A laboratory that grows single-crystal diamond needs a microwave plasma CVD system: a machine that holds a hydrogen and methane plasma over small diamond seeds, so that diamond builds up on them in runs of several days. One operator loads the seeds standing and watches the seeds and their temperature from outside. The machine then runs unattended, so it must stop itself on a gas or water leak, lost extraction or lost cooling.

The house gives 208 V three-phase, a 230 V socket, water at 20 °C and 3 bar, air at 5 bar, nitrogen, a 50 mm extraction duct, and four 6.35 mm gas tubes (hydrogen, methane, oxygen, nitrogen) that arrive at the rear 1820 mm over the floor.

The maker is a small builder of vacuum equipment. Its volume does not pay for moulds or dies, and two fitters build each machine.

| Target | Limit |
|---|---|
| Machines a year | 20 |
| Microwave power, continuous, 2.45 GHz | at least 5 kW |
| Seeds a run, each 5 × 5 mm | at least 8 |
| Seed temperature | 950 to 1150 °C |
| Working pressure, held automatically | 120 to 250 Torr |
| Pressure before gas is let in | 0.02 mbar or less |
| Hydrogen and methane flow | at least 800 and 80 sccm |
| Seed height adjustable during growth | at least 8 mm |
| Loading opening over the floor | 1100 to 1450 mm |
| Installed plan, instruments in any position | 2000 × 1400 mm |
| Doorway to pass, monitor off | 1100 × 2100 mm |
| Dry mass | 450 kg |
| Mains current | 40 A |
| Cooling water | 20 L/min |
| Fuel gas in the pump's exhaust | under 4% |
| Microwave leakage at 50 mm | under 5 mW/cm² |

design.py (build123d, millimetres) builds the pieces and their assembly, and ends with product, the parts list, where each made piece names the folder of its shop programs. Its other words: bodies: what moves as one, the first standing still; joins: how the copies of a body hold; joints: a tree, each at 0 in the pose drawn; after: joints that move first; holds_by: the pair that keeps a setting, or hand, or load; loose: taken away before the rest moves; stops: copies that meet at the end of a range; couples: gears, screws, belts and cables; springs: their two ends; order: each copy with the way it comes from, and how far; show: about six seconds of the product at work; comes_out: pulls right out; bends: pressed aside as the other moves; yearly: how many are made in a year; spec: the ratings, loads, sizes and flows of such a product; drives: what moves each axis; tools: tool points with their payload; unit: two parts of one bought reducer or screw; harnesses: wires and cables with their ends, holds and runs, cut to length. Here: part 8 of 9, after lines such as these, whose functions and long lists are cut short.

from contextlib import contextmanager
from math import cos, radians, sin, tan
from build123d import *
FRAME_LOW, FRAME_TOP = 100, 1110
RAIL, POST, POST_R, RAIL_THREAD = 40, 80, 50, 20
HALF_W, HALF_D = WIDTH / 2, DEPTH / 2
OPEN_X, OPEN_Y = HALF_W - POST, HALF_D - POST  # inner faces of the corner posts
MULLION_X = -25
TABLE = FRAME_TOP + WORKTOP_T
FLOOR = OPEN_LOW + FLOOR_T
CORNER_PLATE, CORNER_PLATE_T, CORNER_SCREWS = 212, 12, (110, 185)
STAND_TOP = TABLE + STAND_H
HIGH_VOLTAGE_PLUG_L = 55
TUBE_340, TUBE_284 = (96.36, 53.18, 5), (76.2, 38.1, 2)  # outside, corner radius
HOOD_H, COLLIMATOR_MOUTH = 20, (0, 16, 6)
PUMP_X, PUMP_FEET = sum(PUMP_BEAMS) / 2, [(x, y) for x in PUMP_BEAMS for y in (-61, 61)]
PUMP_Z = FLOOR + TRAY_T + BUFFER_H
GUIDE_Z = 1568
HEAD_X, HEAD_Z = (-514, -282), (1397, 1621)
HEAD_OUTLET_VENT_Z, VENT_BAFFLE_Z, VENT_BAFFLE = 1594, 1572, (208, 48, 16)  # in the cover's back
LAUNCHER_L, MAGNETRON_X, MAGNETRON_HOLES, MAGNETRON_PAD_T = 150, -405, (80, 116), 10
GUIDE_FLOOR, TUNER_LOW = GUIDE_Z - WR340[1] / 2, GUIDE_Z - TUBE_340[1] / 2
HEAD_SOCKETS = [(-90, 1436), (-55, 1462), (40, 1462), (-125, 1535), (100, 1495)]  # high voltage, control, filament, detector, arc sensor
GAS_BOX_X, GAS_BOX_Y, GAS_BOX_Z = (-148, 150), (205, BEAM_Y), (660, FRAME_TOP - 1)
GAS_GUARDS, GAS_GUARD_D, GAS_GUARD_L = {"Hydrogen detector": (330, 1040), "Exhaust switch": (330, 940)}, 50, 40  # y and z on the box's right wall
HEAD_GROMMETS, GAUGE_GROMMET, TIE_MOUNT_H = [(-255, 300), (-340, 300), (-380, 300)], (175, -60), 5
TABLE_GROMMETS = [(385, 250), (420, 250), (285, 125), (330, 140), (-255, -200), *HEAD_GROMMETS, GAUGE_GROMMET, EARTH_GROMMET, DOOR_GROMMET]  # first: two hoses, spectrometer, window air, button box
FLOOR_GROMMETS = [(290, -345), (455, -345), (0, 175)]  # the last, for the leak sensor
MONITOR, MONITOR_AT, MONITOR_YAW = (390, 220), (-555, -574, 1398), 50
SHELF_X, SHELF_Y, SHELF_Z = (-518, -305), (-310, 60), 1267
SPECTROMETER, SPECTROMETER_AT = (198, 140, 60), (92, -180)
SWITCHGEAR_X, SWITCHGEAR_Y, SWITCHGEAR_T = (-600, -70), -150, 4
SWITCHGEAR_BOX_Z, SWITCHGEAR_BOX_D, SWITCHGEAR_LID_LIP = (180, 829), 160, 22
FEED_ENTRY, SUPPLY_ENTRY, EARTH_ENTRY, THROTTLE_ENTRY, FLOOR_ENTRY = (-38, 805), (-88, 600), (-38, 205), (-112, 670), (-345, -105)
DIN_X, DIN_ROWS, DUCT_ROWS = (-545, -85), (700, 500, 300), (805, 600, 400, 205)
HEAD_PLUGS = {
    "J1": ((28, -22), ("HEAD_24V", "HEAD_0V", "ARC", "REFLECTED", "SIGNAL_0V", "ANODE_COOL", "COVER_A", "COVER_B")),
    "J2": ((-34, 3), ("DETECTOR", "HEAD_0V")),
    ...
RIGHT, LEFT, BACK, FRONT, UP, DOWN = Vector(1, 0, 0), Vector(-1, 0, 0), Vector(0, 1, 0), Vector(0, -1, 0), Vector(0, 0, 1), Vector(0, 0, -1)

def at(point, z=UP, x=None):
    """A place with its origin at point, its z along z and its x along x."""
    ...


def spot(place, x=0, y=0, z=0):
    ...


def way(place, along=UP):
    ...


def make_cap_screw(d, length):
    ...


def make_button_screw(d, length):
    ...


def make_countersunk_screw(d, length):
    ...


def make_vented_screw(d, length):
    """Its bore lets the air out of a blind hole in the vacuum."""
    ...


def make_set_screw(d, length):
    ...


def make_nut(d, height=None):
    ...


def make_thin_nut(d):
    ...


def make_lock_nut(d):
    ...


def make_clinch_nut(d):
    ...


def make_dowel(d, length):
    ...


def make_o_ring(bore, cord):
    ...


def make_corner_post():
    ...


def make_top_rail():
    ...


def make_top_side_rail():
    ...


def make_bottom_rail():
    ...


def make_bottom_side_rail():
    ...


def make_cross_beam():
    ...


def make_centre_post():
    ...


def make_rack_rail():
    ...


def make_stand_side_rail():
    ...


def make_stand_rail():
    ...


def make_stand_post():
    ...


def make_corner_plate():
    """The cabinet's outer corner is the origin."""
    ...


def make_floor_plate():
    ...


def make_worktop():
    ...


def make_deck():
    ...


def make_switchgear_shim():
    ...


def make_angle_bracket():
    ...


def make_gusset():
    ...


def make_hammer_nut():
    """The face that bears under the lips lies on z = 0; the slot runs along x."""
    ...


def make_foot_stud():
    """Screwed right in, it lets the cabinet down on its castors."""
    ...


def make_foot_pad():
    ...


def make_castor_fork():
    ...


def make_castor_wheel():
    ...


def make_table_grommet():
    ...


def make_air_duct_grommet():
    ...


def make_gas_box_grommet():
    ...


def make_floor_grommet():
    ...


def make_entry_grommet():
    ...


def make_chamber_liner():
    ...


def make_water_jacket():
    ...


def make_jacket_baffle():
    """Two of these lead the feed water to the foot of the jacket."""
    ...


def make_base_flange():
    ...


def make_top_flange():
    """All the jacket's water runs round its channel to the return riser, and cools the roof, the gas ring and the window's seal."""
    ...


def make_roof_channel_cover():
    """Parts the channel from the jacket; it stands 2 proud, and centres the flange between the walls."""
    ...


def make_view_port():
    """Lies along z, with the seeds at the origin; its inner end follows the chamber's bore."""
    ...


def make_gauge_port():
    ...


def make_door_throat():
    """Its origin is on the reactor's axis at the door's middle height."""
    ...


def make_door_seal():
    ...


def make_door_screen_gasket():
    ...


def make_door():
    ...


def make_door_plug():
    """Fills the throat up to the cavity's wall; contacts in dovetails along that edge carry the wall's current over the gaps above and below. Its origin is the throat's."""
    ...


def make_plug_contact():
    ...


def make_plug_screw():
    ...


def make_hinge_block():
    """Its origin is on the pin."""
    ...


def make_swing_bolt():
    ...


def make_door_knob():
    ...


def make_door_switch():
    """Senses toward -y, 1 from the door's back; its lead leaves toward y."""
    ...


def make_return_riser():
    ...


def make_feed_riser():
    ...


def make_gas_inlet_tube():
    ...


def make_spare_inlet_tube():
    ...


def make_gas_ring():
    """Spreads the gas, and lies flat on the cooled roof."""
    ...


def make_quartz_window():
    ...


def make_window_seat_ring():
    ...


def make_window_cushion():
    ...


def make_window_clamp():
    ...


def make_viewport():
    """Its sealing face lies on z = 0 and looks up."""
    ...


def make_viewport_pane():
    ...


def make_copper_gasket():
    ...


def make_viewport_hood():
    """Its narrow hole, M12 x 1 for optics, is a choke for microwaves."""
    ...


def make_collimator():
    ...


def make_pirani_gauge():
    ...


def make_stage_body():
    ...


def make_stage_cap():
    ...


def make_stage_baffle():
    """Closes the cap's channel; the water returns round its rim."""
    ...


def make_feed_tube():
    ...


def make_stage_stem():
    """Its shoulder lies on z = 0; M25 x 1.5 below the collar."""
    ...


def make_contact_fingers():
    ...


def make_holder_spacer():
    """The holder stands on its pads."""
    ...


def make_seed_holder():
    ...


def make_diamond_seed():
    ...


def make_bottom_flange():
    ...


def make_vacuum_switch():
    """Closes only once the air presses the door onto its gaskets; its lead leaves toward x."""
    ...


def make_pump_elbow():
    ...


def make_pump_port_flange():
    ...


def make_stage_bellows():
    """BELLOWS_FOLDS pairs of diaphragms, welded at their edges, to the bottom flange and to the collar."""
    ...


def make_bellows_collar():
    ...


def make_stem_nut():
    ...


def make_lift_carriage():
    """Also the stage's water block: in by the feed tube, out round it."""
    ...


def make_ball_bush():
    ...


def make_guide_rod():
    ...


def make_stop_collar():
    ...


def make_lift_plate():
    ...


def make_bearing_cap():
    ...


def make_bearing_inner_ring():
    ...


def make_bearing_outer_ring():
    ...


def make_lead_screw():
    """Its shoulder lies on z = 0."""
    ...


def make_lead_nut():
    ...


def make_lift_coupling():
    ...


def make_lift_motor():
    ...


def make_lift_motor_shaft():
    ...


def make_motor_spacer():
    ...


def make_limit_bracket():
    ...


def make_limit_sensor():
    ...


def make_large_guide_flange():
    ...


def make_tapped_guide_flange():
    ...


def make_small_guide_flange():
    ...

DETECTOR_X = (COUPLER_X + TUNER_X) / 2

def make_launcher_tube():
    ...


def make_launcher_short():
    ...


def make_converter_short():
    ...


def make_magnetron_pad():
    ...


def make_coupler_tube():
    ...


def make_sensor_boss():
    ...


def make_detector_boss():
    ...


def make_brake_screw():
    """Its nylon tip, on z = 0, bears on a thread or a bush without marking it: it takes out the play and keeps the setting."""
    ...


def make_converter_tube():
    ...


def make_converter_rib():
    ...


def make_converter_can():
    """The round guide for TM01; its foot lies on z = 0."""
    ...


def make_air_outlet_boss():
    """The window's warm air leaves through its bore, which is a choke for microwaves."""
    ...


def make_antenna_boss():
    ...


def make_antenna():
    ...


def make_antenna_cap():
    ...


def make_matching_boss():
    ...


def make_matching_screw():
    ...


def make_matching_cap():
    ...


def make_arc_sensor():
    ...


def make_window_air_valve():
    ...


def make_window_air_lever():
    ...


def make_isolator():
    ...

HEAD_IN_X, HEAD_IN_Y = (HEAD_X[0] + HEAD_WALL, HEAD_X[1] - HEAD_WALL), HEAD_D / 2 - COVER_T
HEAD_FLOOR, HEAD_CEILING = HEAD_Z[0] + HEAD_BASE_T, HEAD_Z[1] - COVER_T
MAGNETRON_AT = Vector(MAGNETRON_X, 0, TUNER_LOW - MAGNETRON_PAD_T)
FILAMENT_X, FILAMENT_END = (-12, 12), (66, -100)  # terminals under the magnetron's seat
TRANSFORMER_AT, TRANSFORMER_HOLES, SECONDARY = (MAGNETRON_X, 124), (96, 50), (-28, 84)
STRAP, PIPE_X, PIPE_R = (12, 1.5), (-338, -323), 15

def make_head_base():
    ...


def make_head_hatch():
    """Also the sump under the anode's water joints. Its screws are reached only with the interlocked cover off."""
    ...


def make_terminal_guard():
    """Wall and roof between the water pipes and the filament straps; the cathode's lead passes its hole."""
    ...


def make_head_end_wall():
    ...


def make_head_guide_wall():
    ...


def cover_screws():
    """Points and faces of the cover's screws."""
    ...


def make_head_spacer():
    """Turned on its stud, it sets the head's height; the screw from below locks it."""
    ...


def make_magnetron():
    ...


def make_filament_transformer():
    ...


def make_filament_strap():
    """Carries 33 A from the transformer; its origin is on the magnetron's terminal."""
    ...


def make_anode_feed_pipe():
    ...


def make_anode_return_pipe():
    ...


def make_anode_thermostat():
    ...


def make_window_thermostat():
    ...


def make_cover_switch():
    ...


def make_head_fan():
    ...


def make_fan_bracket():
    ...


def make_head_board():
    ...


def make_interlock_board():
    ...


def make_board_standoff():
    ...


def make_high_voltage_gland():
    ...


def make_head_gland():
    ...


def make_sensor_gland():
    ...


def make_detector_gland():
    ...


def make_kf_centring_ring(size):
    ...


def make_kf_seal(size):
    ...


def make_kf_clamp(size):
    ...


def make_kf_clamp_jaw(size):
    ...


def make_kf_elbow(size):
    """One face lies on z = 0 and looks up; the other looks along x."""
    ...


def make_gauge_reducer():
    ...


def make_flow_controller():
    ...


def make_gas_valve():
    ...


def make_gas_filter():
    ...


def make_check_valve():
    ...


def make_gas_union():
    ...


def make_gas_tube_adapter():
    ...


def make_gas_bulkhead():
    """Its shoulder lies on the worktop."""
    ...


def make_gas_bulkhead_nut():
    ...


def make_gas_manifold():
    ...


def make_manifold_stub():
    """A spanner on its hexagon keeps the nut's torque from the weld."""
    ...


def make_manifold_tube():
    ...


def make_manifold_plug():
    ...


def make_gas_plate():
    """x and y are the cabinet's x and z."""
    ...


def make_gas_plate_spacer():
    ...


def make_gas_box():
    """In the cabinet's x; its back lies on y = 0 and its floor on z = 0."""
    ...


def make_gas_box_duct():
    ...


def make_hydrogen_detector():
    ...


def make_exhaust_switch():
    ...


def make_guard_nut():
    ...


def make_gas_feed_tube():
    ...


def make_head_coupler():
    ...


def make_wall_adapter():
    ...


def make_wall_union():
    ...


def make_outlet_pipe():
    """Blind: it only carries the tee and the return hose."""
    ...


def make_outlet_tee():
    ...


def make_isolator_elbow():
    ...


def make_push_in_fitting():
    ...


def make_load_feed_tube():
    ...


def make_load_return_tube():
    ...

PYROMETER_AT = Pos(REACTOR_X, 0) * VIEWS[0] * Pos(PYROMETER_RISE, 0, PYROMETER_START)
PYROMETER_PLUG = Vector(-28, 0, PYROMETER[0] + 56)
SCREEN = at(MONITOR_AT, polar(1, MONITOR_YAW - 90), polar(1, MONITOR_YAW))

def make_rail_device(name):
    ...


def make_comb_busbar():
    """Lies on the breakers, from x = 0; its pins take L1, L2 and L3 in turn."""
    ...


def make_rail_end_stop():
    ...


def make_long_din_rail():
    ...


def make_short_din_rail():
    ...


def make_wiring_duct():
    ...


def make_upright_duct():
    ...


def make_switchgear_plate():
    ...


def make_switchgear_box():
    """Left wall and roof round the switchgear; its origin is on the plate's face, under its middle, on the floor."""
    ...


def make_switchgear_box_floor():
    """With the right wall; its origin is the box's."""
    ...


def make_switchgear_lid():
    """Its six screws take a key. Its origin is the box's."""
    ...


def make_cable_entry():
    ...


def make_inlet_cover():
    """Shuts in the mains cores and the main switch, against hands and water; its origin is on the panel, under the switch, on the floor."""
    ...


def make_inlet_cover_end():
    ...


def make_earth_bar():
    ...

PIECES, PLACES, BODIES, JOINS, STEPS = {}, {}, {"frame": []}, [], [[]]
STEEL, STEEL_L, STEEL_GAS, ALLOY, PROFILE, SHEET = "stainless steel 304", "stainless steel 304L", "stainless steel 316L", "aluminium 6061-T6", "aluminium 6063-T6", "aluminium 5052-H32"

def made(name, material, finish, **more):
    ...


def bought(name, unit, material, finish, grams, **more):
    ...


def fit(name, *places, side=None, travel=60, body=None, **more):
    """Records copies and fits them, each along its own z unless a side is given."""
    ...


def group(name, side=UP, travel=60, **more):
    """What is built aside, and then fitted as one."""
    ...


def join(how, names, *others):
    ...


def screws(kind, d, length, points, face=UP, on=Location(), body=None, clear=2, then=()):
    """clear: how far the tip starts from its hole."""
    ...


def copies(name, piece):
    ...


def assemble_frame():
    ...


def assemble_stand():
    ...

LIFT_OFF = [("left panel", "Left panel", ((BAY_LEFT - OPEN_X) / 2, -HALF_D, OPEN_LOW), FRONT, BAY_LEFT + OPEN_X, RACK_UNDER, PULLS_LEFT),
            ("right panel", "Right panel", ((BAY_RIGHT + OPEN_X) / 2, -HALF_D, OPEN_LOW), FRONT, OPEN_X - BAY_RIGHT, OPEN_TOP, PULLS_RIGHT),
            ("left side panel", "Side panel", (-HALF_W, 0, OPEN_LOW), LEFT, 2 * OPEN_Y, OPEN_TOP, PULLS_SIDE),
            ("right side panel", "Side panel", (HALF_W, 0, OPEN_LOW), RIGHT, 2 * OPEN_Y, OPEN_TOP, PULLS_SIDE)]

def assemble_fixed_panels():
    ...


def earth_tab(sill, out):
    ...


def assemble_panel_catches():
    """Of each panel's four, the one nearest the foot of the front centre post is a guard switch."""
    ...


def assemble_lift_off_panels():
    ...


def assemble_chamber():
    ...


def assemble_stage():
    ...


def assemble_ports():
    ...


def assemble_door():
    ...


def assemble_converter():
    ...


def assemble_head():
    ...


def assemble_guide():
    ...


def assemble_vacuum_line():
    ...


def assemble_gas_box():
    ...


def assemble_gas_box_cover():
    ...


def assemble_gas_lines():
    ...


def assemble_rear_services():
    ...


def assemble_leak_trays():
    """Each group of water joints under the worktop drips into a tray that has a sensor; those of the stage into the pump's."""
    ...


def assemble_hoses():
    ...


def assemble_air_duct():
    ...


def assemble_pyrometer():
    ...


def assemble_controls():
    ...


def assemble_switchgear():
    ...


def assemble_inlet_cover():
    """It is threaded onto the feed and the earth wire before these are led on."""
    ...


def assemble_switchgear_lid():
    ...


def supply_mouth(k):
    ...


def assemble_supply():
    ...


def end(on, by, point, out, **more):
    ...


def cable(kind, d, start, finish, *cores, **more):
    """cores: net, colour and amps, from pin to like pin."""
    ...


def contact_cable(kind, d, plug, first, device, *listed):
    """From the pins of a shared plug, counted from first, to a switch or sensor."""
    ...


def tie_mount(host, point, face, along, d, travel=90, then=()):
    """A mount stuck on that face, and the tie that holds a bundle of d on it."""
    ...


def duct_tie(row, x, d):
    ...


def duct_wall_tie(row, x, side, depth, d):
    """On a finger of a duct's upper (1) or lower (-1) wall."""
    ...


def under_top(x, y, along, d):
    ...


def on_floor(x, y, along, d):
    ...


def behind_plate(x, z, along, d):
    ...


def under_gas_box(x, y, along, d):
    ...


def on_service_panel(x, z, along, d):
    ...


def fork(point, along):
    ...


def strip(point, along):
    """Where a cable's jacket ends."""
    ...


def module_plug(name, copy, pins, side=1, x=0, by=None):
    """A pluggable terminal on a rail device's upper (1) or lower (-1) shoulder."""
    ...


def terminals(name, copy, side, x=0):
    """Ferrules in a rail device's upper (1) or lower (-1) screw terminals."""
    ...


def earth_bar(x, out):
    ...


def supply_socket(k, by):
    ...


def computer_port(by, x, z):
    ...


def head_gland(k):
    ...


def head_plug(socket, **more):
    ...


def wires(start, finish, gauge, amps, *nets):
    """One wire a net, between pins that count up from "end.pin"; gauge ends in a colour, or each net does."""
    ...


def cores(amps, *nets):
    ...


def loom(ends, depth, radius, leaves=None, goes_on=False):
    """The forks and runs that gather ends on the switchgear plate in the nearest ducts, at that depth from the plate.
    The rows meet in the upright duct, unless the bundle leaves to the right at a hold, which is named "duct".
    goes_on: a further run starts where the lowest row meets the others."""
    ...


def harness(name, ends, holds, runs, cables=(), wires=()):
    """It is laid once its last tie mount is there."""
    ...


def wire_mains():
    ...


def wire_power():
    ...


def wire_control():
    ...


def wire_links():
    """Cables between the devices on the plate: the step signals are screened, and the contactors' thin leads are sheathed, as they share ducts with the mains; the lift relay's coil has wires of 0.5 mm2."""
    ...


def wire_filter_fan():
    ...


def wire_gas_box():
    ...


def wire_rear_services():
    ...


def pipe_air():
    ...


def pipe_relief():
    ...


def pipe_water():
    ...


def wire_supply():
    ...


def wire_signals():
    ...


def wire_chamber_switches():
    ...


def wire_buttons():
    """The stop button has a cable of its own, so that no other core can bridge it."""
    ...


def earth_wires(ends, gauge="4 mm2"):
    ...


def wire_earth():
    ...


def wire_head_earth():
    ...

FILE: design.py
def wire_panel_earths():
    """Each lead follows its panel out, and is then pulled off its tab."""
    tabs = {body: end(f"Earth tab-{k}", "spade 6.3", spot(earth_tab(sill, out), 0, -2, 5), DOWN, row=UP.cross(out)) for k, (body, _, sill, out, *_) in enumerate(LIFT_OFF, 1)}
    harness("Panel earthing", {**tabs, "bar": earth_bar(60, DOWN)},
            {"plate": behind_plate(-118, 210, DOWN, 10), "front": on_floor(MULLION_X, -290, FRONT, 7), "middle": on_floor(-230, -90, LEFT, 4.2), "left": on_floor(-520, -90, LEFT, 4.2),
             "tray": on_floor(100, 140, RIGHT, 4.2), "right": on_floor(520, 140, RIGHT, 4.2)},
            [["bar", 90, "plate"], ["plate", 315, (-85, -105, 165), (-20, -150, 185), "front"], ["plate", 165, (-150, -112, 160), "middle", 292, "left"], ["plate", 470, (-95, -60, 155), (-70, 100, 160), "tray", 435, "right"],
             ["front", 570, (-90, -355, 150), (-260, -330, 155), (-335, -385, 200), "left panel"], ["front", 590, (50, -365, 155), (235, -340, 200), (305, -395, 215), "right panel"],
             ["left", 490, (-600, -30, 150), (-600, 70, 160), (-670, 50, 200), "left side panel"], ["right", 500, (595, 80, 150), (600, -40, 160), (670, -35, 200), "right side panel"]],
            wires=earth_wires(tabs, "4 mm2 flex"))


def wire_panel_switches():
    switches = {f"switch {k}": end(f"Panel switch-{k}", "lead", spot(place, -16, 0, 12), way(place, LEFT)) for k, place in enumerate(PLACES["Panel switch"], 1)}
    harness("Panel switches", {**switches, "guards": module_plug("Guard relay", 1, 8, -1, -11) | {"fitted_in_place": True}},
            {"near": on_floor(-345, -325, FRONT, 10), "middle": on_floor(-150, -325, RIGHT, 8.7), "right": on_floor(530, -300, RIGHT, 4.2)},
            [{"via": ["guards", 185, (-345, -258, 235), (FLOOR_ENTRY[0], SWITCHGEAR_Y + FLOOR_ENTRY[1], SWITCHGEAR_BOX_Z[0]), "near", 235, (-300, -360, 152), "middle"], "cover": "ties"}, ["middle", 185, (-70, -355, 195), "switch 1"], ["middle", 240, (-15, -345, 200), "switch 2"],
             ["near", 370, (-390, -360, 150), "switch 3"], ["middle", 705, (0, -318, 165), (370, -290, 150), "right", 180, "switch 4"]],
            [contact_cable("2x0.25 cable", 4.2, "guards", 2 * k - 1, name, *cores(0.01, f"PANEL_{k}A", f"PANEL_{k}B")) for k, name in enumerate(switches, 1)])


def wire_gas_guards():
    detector, switch, purge = [end(f"{name}-1", "lead", spot(PLACES[name][0], 0, -GAS_GUARD_D / 2 - 6, GAS_GUARD_L / 2), DOWN) for name in (*GAS_GUARDS, "Purge switch")]
    relay = {"guards": module_plug("Guard relay", 1, "2x9", 1, 13) | {"fitted_in_place": True}}
    probes = {name: end(f"Leak sensor-{k}", "M8 3", spot(PLACES["Leak sensor"][k - 1], z=-24), DOWN, keyed="labels") for k, name in enumerate(("head", "stage", "manifolds", "supply"), 1)}
    forks, runs = loom(relay, 45, 20, duct_wall_tie(2, -95, 1, 45, 14))
    harness("Gas guards",
            {**relay, **probes, "manifolds": probes["manifolds"] | {"exit": FRONT}, "detector": detector, "switch": switch, "purge": purge,
             "chiller": end("Chiller socket-1", "lead", spot(PLACES["Chiller socket"][0], z=-14), FRONT)},
            {**forks, "box": under_gas_box(110, 222, RIGHT, 12.7), "wall": tie_mount("Gas box-1", (GAS_BOX_X[1], 365, 790), RIGHT, UP, 9), "rear": on_service_panel(130, 370, DOWN, 10),
             "side": fork((-35, -70, 480), (BACK + UP * 0.6).normalized()), "left": tie_mount("Gas box-1", (GAS_BOX_X[0], 240, 710), LEFT, UP, 7), "rack": fork((-350, 230, 790), LEFT),
             "deck": tie_mount("Deck-1", (-400, 160, STAND_TOP), DOWN, BACK, 3.5)},
            [*[run | {"cover": "ties"} for run in runs], {"via": ["duct", 205, (-62, -195, 406), (-28, -160, 425), "side", 430, (0, 170, 610), "box"], "cover": "ties"},
             ["side", 475, (-60, 60, 530), (-150, 225, 600), "left", 245, (-220, 235, 780), "rack"], ["rack", 180, (-450, 205, 775), "supply"],
             ["rack", 720, (-395, 265, 850), (-388, 304, 1000), (HEAD_GROMMETS[2][0] - 4, HEAD_GROMMETS[2][1], TABLE), (-398, 280, 1310), "deck", 215, (-375, 90, 1322), (-345, 38, 1298), "head"],
             ["rear", 560, (160, 390, 320), (280, 270, 400), (310, 262, 505), "manifolds"],
             ["box", 290, (172, 255, 655), (165, 345, 700), "wall"], ["wall", 135, "switch"], ["wall", 260, (168, 385, 940), (170, 345, 985), "detector"],
             ["box", 415, (150, 228, 610), (135, 300, 500), (130, 410, 430), "rear"], ["rear", 140, (135, 395, 320), "chiller"], ["rear", 185, (170, 425, 330), (230, 428, 295), "purge"], ["rear", 640, (120, 400, 250), (15, 215, 205), (*FLOOR_GROMMETS[2], FLOOR), (0, 155, 75), (0, 100, 50), "stage"]],
            [contact_cable("4x0.25 cable", 4.8, "guards", 1, "detector", *cores(0.04, "GUARD_24V", "0V", "HYDROGEN_A", "HYDROGEN_B")),
             contact_cable("2x0.25 cable", 4.2, "guards", 5, "switch", *cores(0.01, "EXHAUST_A", "EXHAUST_B")), contact_cable("2x0.25 cable", 4.2, "guards", 7, "purge", *cores(0.01, "PURGE_A", "PURGE_B")),
             contact_cable("2x0.25 cable", 4.2, "guards", 9, "chiller", *cores(0.02, "CHILLER_A", "CHILLER_B")),
             *[contact_cable("2x0.14 cable", 3.5, "guards", 11 + 2 * k, name, *cores(0.01, f"{name.upper()}_DRY_A", f"{name.upper()}_DRY_B")) for k, name in enumerate(probes)]])


def wire_head_sensors():
    def leads(name, socket, device, points, length, amps):
        harness(name, {"board": head_plug(socket), "device": device}, {}, [{"via": ["board", length, *points, "device"], "cover": "twisted"}],
                wires=wires("board.1", "device.1", "AWG24", amps, *[f"{net} {colour}" for net, colour in zip(HEAD_PLUGS[socket][1], ("red", "black"))]))

    harness("Arc sensor", {"board": head_plug("J4", fitted_in_place=True), "sensor": end("Arc sensor-1", "lead", spot(PLACES["Arc sensor"][0], z=22), UP)},
            {"converter": tie_mount("Converter tube-1", (280, 24, GUIDE_Z + TUBE_284[1] / 2), UP, BACK, 4), "tuner": tie_mount("Tuner tube-1", (30, TUBE_340[0] / 2, GUIDE_Z), BACK, LEFT, 4),
             "gland": head_gland(4), "wall": tie_mount("Head end wall-1", (HEAD_IN_X[0], 20, 1560), RIGHT, FRONT, 4, 20)},
            [["sensor", 110, (293, -20, 1638), (280, -14, 1610), "converter", 310, (268, 66, 1588), (220, 84, 1570), (142, 88, 1566), "tuner", 340, (-80, 88, 1545), (-170, 100, 1500), "gland", 284, (-345, 102, 1530), (-460, 90, 1560), "wall", 185,
              (-470, -50, 1550), (-455, -100, 1515), "board"]],
            [cable("3x0.25 grey cable", 4, "board", "sensor", *cores(0.01, *HEAD_PLUGS["J4"][1]))])
    leads("Head fan", "J3", end("Head fan-1", "lead", spot(PLACES["Head fan"][0], -40, 25, 5), LEFT, pitch=2), [], 70, 0.13)
    leads("Anode thermostat", "J5", end("Anode thermostat-1", "spade 4.8", spot(PLACES["Anode thermostat"][0], z=16), LEFT, row=BACK, pitch=10), [(-488, -22, 1485), (-462, -70, 1490)], 235, 0.01)
    leads("Cover switch", "J6", end("Cover switch-1", "spade 4.8", spot(PLACES["Cover switch"][0], 0, -9, 5), DOWN, row=BACK, pitch=8), [(-468, -122, 1566), (-488, -120, 1574)], 70, 0.02)


def wire_head():
    def under_deck(x, y, d):
        return tie_mount("Deck-1", (x, y, STAND_TOP), DOWN, BACK, d)

    cathode = (MAGNETRON_X + FILAMENT_X[1], TRANSFORMER_AT[1] + SECONDARY[0], HEAD_FLOOR + SECONDARY[1] + STRAP[1])
    feed = [("HV", "red", 1.15), ("ANODE", "black", 1.15), ("PE", "green-yellow", 0)]  # the last is the screen's drain
    harness("High voltage",
            {"supply": end("High voltage plug-1", "solder", supply_mouth(2) + BACK * HIGH_VOLTAGE_PLUG_L, BACK, row=RIGHT, pitch=4),
             "cathode": end("Filament strap-2", "ring M4", cathode, RIGHT), "anode": end("Magnetron-1", "screw", MAGNETRON_AT + (36, -24, -108), RIGHT, row=BACK, pitch=8),
             "strip": strip((HEAD_IN_X[1] - 12, *HEAD_SOCKETS[0]), LEFT)},
            {"gland": head_gland(0), "deck": under_deck(-260, 170, 7.5)},
            [["gland", 450, (-190, -90, 1420), (-150, -72, 1392), (-152, -35, 1345), (-200, 15, 1318), (-252, 90, 1345), "deck", 520, (-256, 280, 1310), (*HEAD_GROMMETS[0], TABLE), (-256, 300, 980), "supply"],
             ["gland", 26, "strip"], ["strip", 270, (-325, -75, 1440), (-320, -25, 1462), (-318, 65, 1488), (-345, 96, 1492), "cathode"], ["strip", 105, (-338, -65, 1428), "anode"]],
            [cable("3x1 red screened cable for 10 kV", 7.5, "supply", "strip", *feed)],
            [["HV", "strip.1", "cathode.1", "1 mm2 red silicone 10000 V", 1.15], ["ANODE", "strip.2", "anode.1", "1 mm2 black", 1.15], ["PE", "strip.3", "anode.2", "1 mm2 green-yellow"]])
    harness("Filament",
            {"supply": supply_socket(1, "M17 3"), "primary": end("Filament transformer-1", "screw", (TRANSFORMER_AT[0] + 39, TRANSFORMER_AT[1], HEAD_FLOOR + 55), RIGHT, row=BACK, pitch=7)},
            {"gland": head_gland(2), "deck": under_deck(-340, 200, 5.2)},
            [["gland", 465, (-190, 40, 1445), (-145, 42, 1395), (-150, 52, 1340), (-205, 70, 1316), (-295, 125, 1345), "deck", 565, (-340, 290, 1310), (*HEAD_GROMMETS[1], TABLE), (-322, 298, 980), "supply"],
             ["gland", 150, (-318, 65, 1461), (-322, 108, 1460), "primary"]],
            [cable("3x0.5 cable", 5.2, "supply", "primary", ("FIL_L1", "brown", 1), ("FIL_L2", "blue", 1), ("PE", "green-yellow", 0))])
    harness("Head control",
            {"supply": supply_socket(0, "M12 8"), "board": head_plug("J1", fitted_in_place=True)},
            {"gland": head_gland(1), "deck": under_deck(-380, 200, 5.2)},
            [["gland", 585, (-190, -55, 1448), (-150, -52, 1414), (-118, -35, 1370), (-135, 5, 1322), (-205, 42, 1300), (-330, 105, 1330), "deck", 570, (-380, 290, 1310), (*HEAD_GROMMETS[2], TABLE), (-365, 295, 980), "supply"],
             ["gland", 220, (-380, -72, 1490), "board"]],
            [cable("8x0.14 cable", 5.2, "supply", "board", ("HEAD_24V", "red", 0.3), ("HEAD_0V", "blue", 0.3), ("ARC", "white", 0.01), ("REFLECTED", "brown", 0.01), ("SIGNAL_0V", "green", 0.01),
                   ("ANODE_COOL", "yellow", 0.01), ("COVER_A", "grey", 0.02), ("COVER_B", "pink", 0.02))])
    harness("Detector",
            {"detector": end("Power detector-1", "SMA", (DETECTOR_X + 26, 0, TUNER_LOW - 63), DOWN), "board": head_plug("J2", fitted_in_place=True)},
            {"gland": head_gland(3)},
            [["detector", 465, (-88, 2, 1425), (-92, -50, 1370), (-114, -90, 1357), (-142, -115, 1378), (-177, -135, 1417), (-212, -150, 1480), (-225, -135, 1528), "gland", 225, "board"]],
            [cable("grey coax", 3, "detector", "board", amps=0.01)])


def wire_instruments():
    gauge = PLACES["Pirani gauge"][0]
    harness("Instruments",
            {"gauge": end("Pirani gauge-1", "M8 3", spot(gauge, 46, 0, -46), way(gauge, RIGHT)), "analogue": module_plug("Analogue module", 1, 3), "controller": module_plug("Logic controller", 1, 4),
             "spectrometer": end("Spectrometer-1", "M8 4", (SPECTROMETER_AT[0] + SPECTROMETER[0] / 2, SPECTROMETER_AT[1] + 40, TABLE + 30), RIGHT)},
            {"rear": under_top(130, 130, LEFT, 4), "top": under_top(20, -150, FRONT, 7.5), "duct": duct_tie(1, -200, 7.5)},
            [["gauge", 415, (158, -100, 1200), (*GAUGE_GROMMET, TABLE), (140, -62, 1082), (45, -85, 1095), "top"],
             ["spectrometer", 560, (265, -90, 1162), (262, 20, 1172), (282, 110, 1160), (*TABLE_GROMMETS[2], TABLE), (265, 128, 1062), (200, 130, 1055), "rear", 380, (20, 90, 1098), (15, -30, 1095), "top"],
             ["top", 745, (15, -220, 1040), (0, -185, 700), (-25, -168, 612), (-70, -167, 600), "duct"],
             ["duct", 225, (-280, -215, 598), (-308, -262, 570), "analogue"], ["duct", 375, (-400, -185, 600), (-462, -260, 572), "controller"]],
            [cable("3x0.14 cable", 3.5, "gauge", "analogue", ("+24V", "brown", 0.05), ("0V", "blue", 0.05), ("PIRANI", "black", 0.01)),
             cable("4x0.14 cable", 4, "spectrometer", "controller", ("+24V", "brown", 0.02), ("PLASMA_LIT", "white", 0.01), ("0V", "blue", 0.02), ("TRIGGER", "black", 0.01))])
    harness("Plasma fibre",
            {"lens": end("Collimator-1", "SMA", spot(PLACES["Collimator"][0], *COLLIMATOR_MOUTH), BACK),
             "spectrometer": end("Spectrometer-1", "SMA", (SPECTROMETER_AT[0] + 30, SPECTROMETER_AT[1] + SPECTROMETER[1] / 2, TABLE + 15), BACK)},
            {"table": tie_mount("Worktop-1", (205, 75, TABLE), UP, LEFT, 3, 20)},
            [["lens", 380, (245, 80, 1352), (290, 92, 1285), (292, 85, 1170), "table", 225, (135, 30, 1122), "spectrometer"]], [cable("black fibre", 3, "lens", "spectrometer")])

def wire_pyrometer():
    def slot_clip(z):
        clip = fit(bought("Slot clip", "push-in cable clip for slot 8, cable 5.5", "TPE", "black rubber", 1), at((HALF_W, slot_y, z), RIGHT, UP))
        return {"by": join("snap", clip, "Corner post-4")[0], "at": (HALF_W - 5.5, slot_y, z), "along": DOWN}

    slot_y, (grommet_x, grommet_y) = -OPEN_Y - RAIL / 2, FLOOR_GROMMETS[0]
    harness("Pyrometer",
            {"pyrometer": end("Pyrometer rear cap-1", "M12 4", spot(PYROMETER_AT, *PYROMETER_PLUG), way(PYROMETER_AT)), "analogue": module_plug("Analogue module", 2, 4, -1)},
            {"high": tie_mount("Corner post-4", (HALF_W, slot_y + 6, 850), RIGHT, DOWN, 5.5), "upper": slot_clip(740), "middle": slot_clip(480), "low": slot_clip(220),
             "under": tie_mount("Corner plate-4", (520, -360, FRAME_LOW - CORNER_PLATE_T), DOWN, LEFT, 6.5, 20), "floor": tie_mount("Floor plate-1", (170, -290, FLOOR), UP, LEFT, 6.5),
             "duct": duct_tie(2, -195, 5.5)},
            [["pyrometer", 880, (812, -5, 1452), (852, -30, 1378), (865, -90, 1260), (858, -150, 1150), (828, -220, 1048), (778, -295, 980), (725, -360, 925), "high", 112, "upper"],
             {"via": ["upper", 260, "middle", 260, "low"], "dressed": True},
             {"via": ["low", 362, (703, -389, 140), (704, -384, 95), (697, -360, 64), (663, -330, 58), (600, -348, 72), "under"], "cover": "sleeve", "dressed": True},
             {"via": ["under", 468, (450, -335, 68), (375, -340, 36), (305, -335, 60), (grommet_x, grommet_y + 5, FLOOR), (262, -320, 182), "floor"], "cover": "sleeve"},
             ["floor", 565, (10, -240, 190), (-25, -195, 355), (-70, -178, 394), "duct", 200, (-250, -215, 402), (-264, -262, 432), "analogue"]],
            [cable("4x0.34 red cable", 5.5, "pyrometer", "analogue", ("+24V", "brown", 0.2), ("TEMP+", "white", 0.02), ("0V", "blue", 0.2), ("TEMP-", "black", 0.02))])


def wire_motors():
    def coils(name, amps):
        return [(f"{name}_{coil}", colour, amps) for coil, colour in (("A+", "black"), ("A-", "green"), ("B+", "red"), ("B-", "blue"))]

    lift, throttle = PLACES["Lift motor"][0], PLACES["Throttle motor"][0]
    harness("Lift motor",
            {"motor": end("Lift motor-1", "JST XH 4", spot(lift, 0, -36, -50), FRONT, row=RIGHT), "driver": module_plug("Stepper driver", 1, 4, -1, -6)},
            {"floor": tie_mount("Floor plate-1", (250, -170, FLOOR), UP, LEFT, 5), "duct": duct_tie(2, -125, 5)},
            [["motor", 740, (400, -115, 720), (350, -165, 420), (325, -170, 190), "floor", 555, (30, -170, 170), (-25, -167, 350), (-70, -167, 396), "duct", 195, (-178, -215, 404), (-188, -262, 432), "driver"]],
            [cable("4x0.34 cable", 5, "motor", "driver", *coils("LIFT", 2.8))])
    harness("Throttle motor",
            {"motor": end("Throttle motor-1", "JST PH 7", spot(throttle, 0, -28, -28.5), UP, row=RIGHT), "driver": module_plug("Stepper driver", 2, 7) | {"fitted_in_place": True}},
            {"box": tie_mount("Switchgear box floor-1", (SWITCHGEAR_X[1], SWITCHGEAR_Y + THROTTLE_ENTRY[0], 790), RIGHT, DOWN, 5.6, 20)},
            [["motor", 455, (45, -130, 1015), (-15, -215, 975), (-55, -260, 860), "box", 335, (-42, -262, 700), (SWITCHGEAR_X[1], SWITCHGEAR_Y + THROTTLE_ENTRY[0], THROTTLE_ENTRY[1]),
              (-115, -275, 635), (-145, -275, 575), "driver"]],
            [cable("7x0.14 cable", 5.6, "motor", "driver", *coils("NEEDLE", 1.3), ("ENCODER_5V", "brown", 0.02), ("ENCODER_0V", "white", 0.02), ("NEEDLE_LIFT", "yellow", 0.01))])


def wire_pump():
    (out_x, y), (in_x, _) = FLOOR_GROMMETS[:2]
    harness("Pump",
            {"pump": end("Vacuum pump-1", "C13", (PUMP_X + 135, -48, PUMP_Z + 195), FRONT, row=RIGHT), "strip": strip((-310, SWITCHGEAR_Y - 18, DUCT_ROWS[3]), LEFT),
             **{name: terminals("Power terminal", k, -1) for name, k in (("earth", 4), ("l1", 5), ("l2", 6))}},
            {"right": tie_mount("Floor plate-1", (in_x, -215, FLOOR), UP, FRONT, 7.1), "left": tie_mount("Floor plate-1", (150, y, FLOOR), UP, LEFT, 7.1), "duct": duct_tie(3, -200, 7.1)},
            [["pump", 290, (410, -135, 300), (445, -145, 200), "right", 650, (in_x, -310, 185), (in_x, y, FLOOR), (435, -365, 60), (365, -380, 25), (303, -365, 60), (out_x, y, FLOOR), (255, y, 185),
              "left", 465, (20, -290, 155), (-15, -195, 195), (-70, -168, 200), "duct", 112, "strip"],
             *[["strip", length, (x + 25, -175, 205), (x, -175, 230), name] for name, x, length in (("l1", -485, 230), ("l2", -465, 215), ("earth", -505, 255))]],
            [cable("3x1.5 cable", 7.1, "pump", "strip", ("PUMP_L1", "brown", 4), ("PUMP_L2", "blue", 4), ("PE", "green-yellow", 0))],
            [["PUMP_L1", "strip.1", "l1.1", "1.5 mm2 brown", 4], ["PUMP_L2", "strip.2", "l2.1", "1.5 mm2 blue", 4], ["PE", "strip.3", "earth.1", "1.5 mm2 green-yellow"]])


def wire_computer():
    harness("Monitor",
            {"monitor": end("Monitor-1", "USB-C", spot(SCREEN, -60, 30 - MONITOR[1] / 2, -23), DOWN, row=way(SCREEN, RIGHT)), "computer": computer_port("USB-C", -70, 110)},
            {"shelf": tie_mount("Keyboard shelf-1", (-500, -280, SHELF_Z + 3), UP, BACK, 4.5, 30)},
            [["monitor", 385, (-606, -575, 1268), (-590, -520, 1295), (-530, -450, 1290), (-503, -380, 1282), "shelf", 465, (-495, -60, 1278), (-455, 5, 1282), (-445, 10, 1240), "computer"]],
            [cable("black USB cable", 4.5, "monitor", "computer", amps=1)])
    harness("Spectra",
            {"spectrometer": end("Spectrometer-1", "USB-B", (SPECTROMETER_AT[0] - 70, SPECTROMETER_AT[1] + SPECTROMETER[1] / 2, TABLE + 18), BACK, row=RIGHT), "computer": computer_port("USB-A", 65, 70)},
            {"table": tie_mount("Worktop-1", (-150, -20, TABLE), UP, LEFT, 4.5, 20)},
            [["spectrometer", 225, (0, -28, 1126), "table", 230, (-230, -5, 1150), (-290, 5, 1183), "computer"]], [cable("black USB cable", 4.5, "spectrometer", "computer", amps=0.5)])
    for name, by, kind, d, x, y, reach, lengths in (("Computer mains", "C13", "mains cable", 7, 10, -385, -790, (705, 285)), ("Network", "RJ45", "black Cat6", 6, -30, -355, -752, (625, 225))):
        inner = -575 - (y + 385)
        harness(name, {"computer": computer_port(by, x, 30), "outside": {"by": "open", "at": (-HALF_W - 18, y - 20, 1000), "out": UP}},
                {"edge": tie_mount("Worktop-1", (-665, y, TABLE), UP, LEFT, d)},
                [["computer", lengths[0], (-450, 25 + x / 2, TABLE + 15), (inner, -60, TABLE + 6), (inner, -300, TABLE + 5), "edge", lengths[1], (reach + 30, y, 1135), (reach, y - 5, 1095), "outside"]],
                [cable(kind, d, "computer", "outside", amps=0.7 if by == "C13" else 0.01)])


def assemble_head_cover():
    with group("head cover", UP, 240):
        cover = fit(made("Head cover", SHEET, "#e4e6ea paint"), Pos(sum(HEAD_X) / 2, 0, HEAD_Z[0]))
        join("weld", fit(made("Vent baffle", SHEET, "#e4e6ea paint"), Pos(sum(HEAD_X) / 2, HEAD_IN_Y, VENT_BAFFLE_Z), side=FRONT), *cover)
    for points, out in cover_screws():
        screws("Button", 3, 8, points, out)


assemble_frame()
assemble_stand()
assemble_gas_box()
assemble_switchgear()
assemble_chamber()
assemble_stage()
assemble_ports()
assemble_door()
assemble_converter()
assemble_head()
assemble_guide()
assemble_vacuum_line()
assemble_fixed_panels()
assemble_rear_services()
assemble_leak_trays()
assemble_air_duct()
wire_mains()
assemble_inlet_cover()
wire_power()
wire_control()
wire_links()
wire_filter_fan()
wire_earth()
wire_gas_box()
wire_gas_guards()
wire_rear_services()
pipe_air()
pipe_relief()
assemble_gas_box_cover()
assemble_supply()
wire_supply()
pipe_water()
assemble_gas_lines()
assemble_hoses()
assemble_pyrometer()
assemble_controls()
wire_head()
wire_head_earth()
wire_instruments()
wire_pyrometer()
wire_motors()
wire_pump()
wire_computer()
wire_signals()
wire_chamber_switches()
wire_head_sensors()
wire_buttons()
assemble_head_cover()
assemble_panel_catches()
wire_panel_switches()
wire_panel_earths()
assemble_switchgear_lid()
assemble_lift_off_panels()

if __name__ == "__main__":
    assembly = Compound(children=[
        *copies("Corner post", make_corner_post()),  # Corner post
        *copies("Bottom rail", make_bottom_rail()),  # Bottom rail
        *copies("Top rail", make_top_rail()),  # Top rail
        *copies("Centre post", make_centre_post()),  # Centre post
        *copies("Rack rail", make_rack_rail()),  # Rack rail
        *copies("Hammer nut", make_hammer_nut()),  # Hammer nut
        *copies("Angle bracket", make_angle_bracket()),  # Angle bracket
        *copies("Gusset", make_gusset()),  # Gusset
        *copies("Button screw M8x20", make_button_screw(8, 20)),  # Button screw M8x20
        *copies("Cap screw M6x16", make_cap_screw(6, 16)),  # Cap screw M6x16
        *copies("Bottom side rail", make_bottom_side_rail()),  # Bottom side rail
        *copies("Top side rail", make_top_side_rail()),  # Top side rail
        *copies("Cross beam", make_cross_beam()),  # Cross beam
        *copies("Corner plate", make_corner_plate()),  # Corner plate
        *copies("Cap screw M6x20", make_cap_screw(6, 20)),  # Cap screw M6x20
        *copies("Cap screw M12x35", make_cap_screw(12, 35)),  # Cap screw M12x35
        *copies("Castor fork", make_castor_fork()),  # Castor fork
        *copies("Castor wheel", make_castor_wheel()),  # Castor wheel
        *copies("Foot stud", make_foot_stud()),  # Foot stud
        *copies("Foot pad", make_foot_pad()),  # Foot pad
        *copies("Thin nut M12", make_thin_nut(12)),  # Thin nut M12
        *copies("Floor plate", make_floor_plate()),  # Floor plate
        *copies("Button screw M6x12", make_button_screw(6, 12)),  # Button screw M6x12
        *copies("Worktop", make_worktop()),  # Worktop
        *copies("Countersunk screw M6x16", make_countersunk_screw(6, 16)),  # Countersunk screw M6x16
        *copies("Entry grommet", make_entry_grommet()),  # Entry grommet
        *copies("Table grommet", make_table_grommet()),  # Table grommet
        *copies("Air duct grommet", make_air_duct_grommet()),  # Air duct grommet
        *copies("Floor grommet", make_floor_grommet()),  # Floor grommet
        *copies("Stand post", make_stand_post()),  # Stand post
        *copies("Stand rail", make_stand_rail()),  # Stand rail
        *copies("Cap screw M8x40", make_cap_screw(8, 40)),  # Cap screw M8x40
        *copies("Stand side rail", make_stand_side_rail()),  # Stand side rail
        *copies("Deck", make_deck()),  # Deck
        *copies("Gas bulkhead", make_gas_bulkhead()),  # Gas bulkhead
        *copies("Gas bulkhead nut", make_gas_bulkhead_nut()),  # Gas bulkhead nut
        *copies("Gas box", make_gas_box()),  # Gas box
        *copies("Gas box duct", make_gas_box_duct()),  # Gas box duct
        *copies("Gas box grommet", make_gas_box_grommet()),  # Gas box grommet
        *copies("Clinch nut M4", make_clinch_nut(4)),  # Clinch nut M4
        *copies("Gas plate spacer", make_gas_plate_spacer()),  # Gas plate spacer
        *copies("Gas manifold", make_gas_manifold()),  # Gas manifold
        *copies("Manifold stub", make_manifold_stub()),  # Manifold stub
        *copies("Manifold tube", make_manifold_tube()),  # Manifold tube
        *copies("Check valve", make_check_valve()),  # Check valve
        *copies("Manifold plug", make_manifold_plug()),  # Manifold plug
        *copies("Gas union", make_gas_union()),  # Gas union
        *copies("Gas valve", make_gas_valve()),  # Gas valve
        *copies("Flow controller", make_flow_controller()),  # Flow controller
        *copies("Gas filter", make_gas_filter()),  # Gas filter
        *copies("Gas tube adapter", make_gas_tube_adapter()),  # Gas tube adapter
        *copies("Gas feed tube", make_gas_feed_tube()),  # Gas feed tube
        *copies("Gas plate", make_gas_plate()),  # Gas plate
        *copies("Hydrogen detector", make_hydrogen_detector()),  # Hydrogen detector
        *copies("Exhaust switch", make_exhaust_switch()),  # Exhaust switch
        *copies("Guard nut", make_guard_nut()),  # Guard nut
        *copies("Button screw M4x8", make_button_screw(4, 8)),  # Button screw M4x8
        *copies("Button screw M5x8", make_button_screw(5, 8)),  # Button screw M5x8
        *copies("Cap screw M4x30", make_cap_screw(4, 30)),  # Cap screw M4x30
        *copies("Switchgear plate", make_switchgear_plate()),  # Switchgear plate
        *copies("Switchgear box", make_switchgear_box()),  # Switchgear box
        *copies("Switchgear box floor", make_switchgear_box_floor()),  # Switchgear box floor
        *copies("Switchgear lid", make_switchgear_lid()),  # Switchgear lid
        *copies("Cable entry", make_cable_entry()),  # Cable entry
        *copies("Inlet cover", make_inlet_cover()),  # Inlet cover
        *copies("Inlet cover end", make_inlet_cover_end()),  # Inlet cover end
        *copies("Switchgear shim", make_switchgear_shim()),  # Switchgear shim
        *copies("Comb busbar", make_comb_busbar()),  # Comb busbar
        *copies("Long DIN rail", make_long_din_rail()),  # Long DIN rail
        *copies("Short DIN rail", make_short_din_rail()),  # Short DIN rail
        *copies("Wiring duct", make_wiring_duct()),  # Wiring duct
        *copies("Upright duct", make_upright_duct()),  # Upright duct
        *copies("Rail end stop", make_rail_end_stop()),  # Rail end stop
        *copies("Generator breaker", make_rail_device("Generator breaker")),  # Generator breaker
        *copies("Generator contactor", make_rail_device("Generator contactor")),  # Generator contactor
        *copies("Branch breaker", make_rail_device("Branch breaker")),  # Branch breaker
        *copies("Pump contactor", make_rail_device("Pump contactor")),  # Pump contactor
        *copies("Control supply", make_rail_device("Control supply")),  # Control supply
        *copies("Safety relay", make_rail_device("Safety relay")),  # Safety relay
        *copies("Logic controller", make_rail_device("Logic controller")),  # Logic controller
        *copies("Digital module", make_rail_device("Digital module")),  # Digital module
        *copies("Analogue module", make_rail_device("Analogue module")),  # Analogue module
        *copies("Stepper driver", make_rail_device("Stepper driver")),  # Stepper driver
        *copies("Lift relay", make_rail_device("Lift relay")),  # Lift relay
        *copies("Power terminal", make_rail_device("Power terminal")),  # Power terminal
        *copies("Signal terminals", make_rail_device("Signal terminals")),  # Signal terminals
        *copies("Electronic fuse", make_rail_device("Electronic fuse")),  # Electronic fuse
        *copies("Guard relay", make_rail_device("Guard relay")),  # Guard relay
        *copies("Earth bar", make_earth_bar()),  # Earth bar
        *copies("Cap screw M4x14", make_cap_screw(4, 14)),  # Cap screw M4x14
        *copies("Board standoff", make_board_standoff()),  # Board standoff
        *copies("Interlock board", make_interlock_board()),  # Interlock board
        *copies("Base flange", make_base_flange()),  # Base flange
        *copies("Chamber liner", make_chamber_liner()),  # Chamber liner
        *copies("Jacket baffle", make_jacket_baffle()),  # Jacket baffle
        *copies("Water jacket", make_water_jacket()),  # Water jacket
        *copies("View port", make_view_port()),  # View port
        *copies("Gauge port", make_gauge_port()),  # Gauge port
        *copies("Door throat", make_door_throat()),  # Door throat
        *copies("Top flange", make_top_flange()),  # Top flange
        *copies("Roof channel cover", make_roof_channel_cover()),  # Roof channel cover
        *copies("Return riser", make_return_riser()),  # Return riser
        *copies("Feed riser", make_feed_riser()),  # Feed riser
        *copies("Gas inlet tube", make_gas_inlet_tube()),  # Gas inlet tube
        *copies("Spare inlet tube", make_spare_inlet_tube()),  # Spare inlet tube
        *copies("Gas ring", make_gas_ring()),  # Gas ring
        *copies("Vented screw", make_vented_screw(3, 8)),  # Vented screw
        *copies("Bottom flange", make_bottom_flange()),  # Bottom flange
        *copies("Vacuum switch", make_vacuum_switch()),  # Vacuum switch
        *copies("Stage bellows", make_stage_bellows()),  # Stage bellows
        *copies("Bellows collar", make_bellows_collar()),  # Bellows collar
        *copies("Pump elbow", make_pump_elbow()),  # Pump elbow
        *copies("Pump port flange", make_pump_port_flange()),  # Pump port flange
        *copies("O ring 25x2", make_o_ring(25, 2)),  # O ring 25x2
        *copies("O ring 143x3", make_o_ring(143, 3)),  # O ring 143x3
        *copies("Stage body", make_stage_body()),  # Stage body
        *copies("Stage stem", make_stage_stem()),  # Stage stem
        *copies("Stage baffle", make_stage_baffle()),  # Stage baffle
        *copies("Feed tube", make_feed_tube()),  # Feed tube
        *copies("Stage cap", make_stage_cap()),  # Stage cap
        *copies("Contact fingers", make_contact_fingers()),  # Contact fingers
        *copies("Stem nut", make_stem_nut()),  # Stem nut
        *copies("Cap screw M6x30", make_cap_screw(6, 30)),  # Cap screw M6x30
        *copies("Guide rod", make_guide_rod()),  # Guide rod
        *copies("Stop collar", make_stop_collar()),  # Stop collar
        *copies("Lift carriage", make_lift_carriage()),  # Lift carriage
        *copies("Ball bush", make_ball_bush()),  # Ball bush
        *copies("Brake screw", make_brake_screw()),  # Brake screw
        *copies("Lead nut", make_lead_nut()),  # Lead nut
        *copies("Cap screw M4x16", make_cap_screw(4, 16)),  # Cap screw M4x16
        *copies("Push in fitting", make_push_in_fitting()),  # Push in fitting
        *copies("O ring 12x1.5", make_o_ring(12, 1.5)),  # O ring 12x1.5
        *copies("O ring 19x2", make_o_ring(19, 2)),  # O ring 19x2
        *copies("Lift plate", make_lift_plate()),  # Lift plate
        *copies("Bearing outer ring", make_bearing_outer_ring()),  # Bearing outer ring
        *copies("Bearing inner ring", make_bearing_inner_ring()),  # Bearing inner ring
        *copies("Bearing cap", make_bearing_cap()),  # Bearing cap
        *copies("Cap screw M3x10", make_cap_screw(3, 10)),  # Cap screw M3x10
        *copies("Lead screw", make_lead_screw()),  # Lead screw
        *copies("Lock nut M8", make_lock_nut(8)),  # Lock nut M8
        *copies("Lift coupling", make_lift_coupling()),  # Lift coupling
        *copies("Motor spacer", make_motor_spacer()),  # Motor spacer
        *copies("Lift motor shaft", make_lift_motor_shaft()),  # Lift motor shaft
        *copies("Lift motor", make_lift_motor()),  # Lift motor
        *copies("Coupling screw", make_set_screw(4, 8)),  # Coupling screw
        *copies("Cap screw M8x30", make_cap_screw(8, 30)),  # Cap screw M8x30
        *copies("Limit bracket", make_limit_bracket()),  # Limit bracket
        *copies("Limit sensor", make_limit_sensor()),  # Limit sensor
        *copies("Holder spacer", make_holder_spacer()),  # Holder spacer
        *copies("Seed holder", make_seed_holder()),  # Seed holder
        *copies("Diamond seed", make_diamond_seed()),  # Diamond seed
        *copies("Window seat ring", make_window_seat_ring()),  # Window seat ring
        *copies("O ring 102x3.53", make_o_ring(102, 3.53)),  # O ring 102x3.53
        *copies("Quartz window", make_quartz_window()),  # Quartz window
        *copies("Window cushion", make_window_cushion()),  # Window cushion
        *copies("Window clamp", make_window_clamp()),  # Window clamp
        *copies("Window thermostat", make_window_thermostat()),  # Window thermostat
        *copies("Cap screw M5x20", make_cap_screw(5, 20)),  # Cap screw M5x20
        *copies("KF25 centring ring", make_kf_centring_ring(25)),  # KF25 centring ring
        *copies("KF25 seal", make_kf_seal(25)),  # KF25 seal
        *copies("Gauge reducer", make_gauge_reducer()),  # Gauge reducer
        *copies("KF25 clamp", make_kf_clamp(25)),  # KF25 clamp
        *copies("KF25 clamp jaw", make_kf_clamp_jaw(25)),  # KF25 clamp jaw
        *copies("KF16 centring ring", make_kf_centring_ring(16)),  # KF16 centring ring
        *copies("KF16 seal", make_kf_seal(16)),  # KF16 seal
        *copies("KF16 elbow", make_kf_elbow(16)),  # KF16 elbow
        *copies("KF16 clamp", make_kf_clamp(16)),  # KF16 clamp
        *copies("KF16 clamp jaw", make_kf_clamp_jaw(16)),  # KF16 clamp jaw
        *copies("Pirani gauge", make_pirani_gauge()),  # Pirani gauge
        *copies("Copper gasket", make_copper_gasket()),  # Copper gasket
        *copies("Viewport", make_viewport()),  # Viewport
        *copies("Viewport pane", make_viewport_pane()),  # Viewport pane
        *copies("Viewport hood", make_viewport_hood()),  # Viewport hood
        *copies("Collimator", make_collimator()),  # Collimator
        *copies("Set screw M3x4", make_set_screw(3, 4)),  # Set screw M3x4
        *copies("Door seal", make_door_seal()),  # Door seal
        *copies("Door screen gasket", make_door_screen_gasket()),  # Door screen gasket
        *copies("Swing bolt", make_swing_bolt()),  # Swing bolt
        *copies("Dowel 6x24", make_dowel(6, 24)),  # Dowel 6x24
        *copies("Door", make_door()),  # Door
        *copies("Door plug", make_door_plug()),  # Door plug
        *copies("Plug contact", make_plug_contact()),  # Plug contact
        *copies("Plug screw", make_plug_screw()),  # Plug screw
        *copies("Hinge block", make_hinge_block()),  # Hinge block
        *copies("Dowel 8x90", make_dowel(8, 90)),  # Dowel 8x90
        *copies("Door knob", make_door_knob()),  # Door knob
        *copies("Door switch", make_door_switch()),  # Door switch
        *copies("Button screw M3x25", make_button_screw(3, 25)),  # Button screw M3x25
        *copies("Converter tube", make_converter_tube()),  # Converter tube
        *copies("Small guide flange", make_small_guide_flange()),  # Small guide flange
        *copies("Converter short", make_converter_short()),  # Converter short
        *copies("Converter can", make_converter_can()),  # Converter can
        *copies("Converter rib", make_converter_rib()),  # Converter rib
        *copies("Antenna boss", make_antenna_boss()),  # Antenna boss
        *copies("Matching boss", make_matching_boss()),  # Matching boss
        *copies("Sensor boss", make_sensor_boss()),  # Sensor boss
        *copies("Air outlet boss", make_air_outlet_boss()),  # Air outlet boss
        *copies("Cap screw M4x20", make_cap_screw(4, 20)),  # Cap screw M4x20
        *copies("Antenna", make_antenna()),  # Antenna
        *copies("Antenna cap", make_antenna_cap()),  # Antenna cap
        *copies("Matching screw", make_matching_screw()),  # Matching screw
        *copies("Matching cap", make_matching_cap()),  # Matching cap
        *copies("Arc sensor", make_arc_sensor()),  # Arc sensor
        *copies("Window air valve", make_window_air_valve()),  # Window air valve
        *copies("Window air lever", make_window_air_lever()),  # Window air lever
        *copies("Head spacer", make_head_spacer()),  # Head spacer
        *copies("Head base", make_head_base()),  # Head base
        *copies("Head hatch", make_head_hatch()),  # Head hatch
        *copies("Terminal guard", make_terminal_guard()),  # Terminal guard
        *copies("Head guide wall", make_head_guide_wall()),  # Head guide wall
        *copies("Launcher tube", make_launcher_tube()),  # Launcher tube
        *copies("Large guide flange", make_large_guide_flange()),  # Large guide flange
        *copies("Launcher short", make_launcher_short()),  # Launcher short
        *copies("Magnetron pad", make_magnetron_pad()),  # Magnetron pad
        *copies("Magnetron", make_magnetron()),  # Magnetron
        *copies("Cap screw M5x14", make_cap_screw(5, 14)),  # Cap screw M5x14
        *copies("Anode thermostat", make_anode_thermostat()),  # Anode thermostat
        *copies("Filament strap", make_filament_strap()),  # Filament strap
        *copies("Anode feed pipe", make_anode_feed_pipe()),  # Anode feed pipe
        *copies("Anode return pipe", make_anode_return_pipe()),  # Anode return pipe
        *copies("Isolator", make_isolator()),  # Isolator
        *copies("Filament transformer", make_filament_transformer()),  # Filament transformer
        *copies("Fan bracket", make_fan_bracket()),  # Fan bracket
        *copies("Head fan", make_head_fan()),  # Head fan
        *copies("Nut M4", make_nut(4)),  # Nut M4
        *copies("Head end wall", make_head_end_wall()),  # Head end wall
        *copies("Head board", make_head_board()),  # Head board
        *copies("Cover switch", make_cover_switch()),  # Cover switch
        *copies("Button screw M3x16", make_button_screw(3, 16)),  # Button screw M3x16
        *copies("High voltage gland", make_high_voltage_gland()),  # High voltage gland
        *copies("Head gland", make_head_gland()),  # Head gland
        *copies("Detector gland", make_detector_gland()),  # Detector gland
        *copies("Sensor gland", make_sensor_gland()),  # Sensor gland
        *copies("Wall adapter", make_wall_adapter()),  # Wall adapter
        *copies("Wall union", make_wall_union()),  # Wall union
        *copies("Outlet pipe", make_outlet_pipe()),  # Outlet pipe
        *copies("Outlet tee", make_outlet_tee()),  # Outlet tee
        *copies("Head coupler", make_head_coupler()),  # Head coupler
        *copies("Isolator elbow", make_isolator_elbow()),  # Isolator elbow
        *copies("Load feed tube", make_load_feed_tube()),  # Load feed tube
        *copies("Load return tube", make_load_return_tube()),  # Load return tube
        *copies("Coupler tube", make_coupler_tube()),  # Coupler tube
        *copies("Tapped guide flange", make_tapped_guide_flange()),  # Tapped guide flange
        *copies("Detector boss", make_detector_boss()),  # Detector boss
        *copies("Cap screw M6x25", make_cap_screw(6, 25)),  # Cap screw M6x25
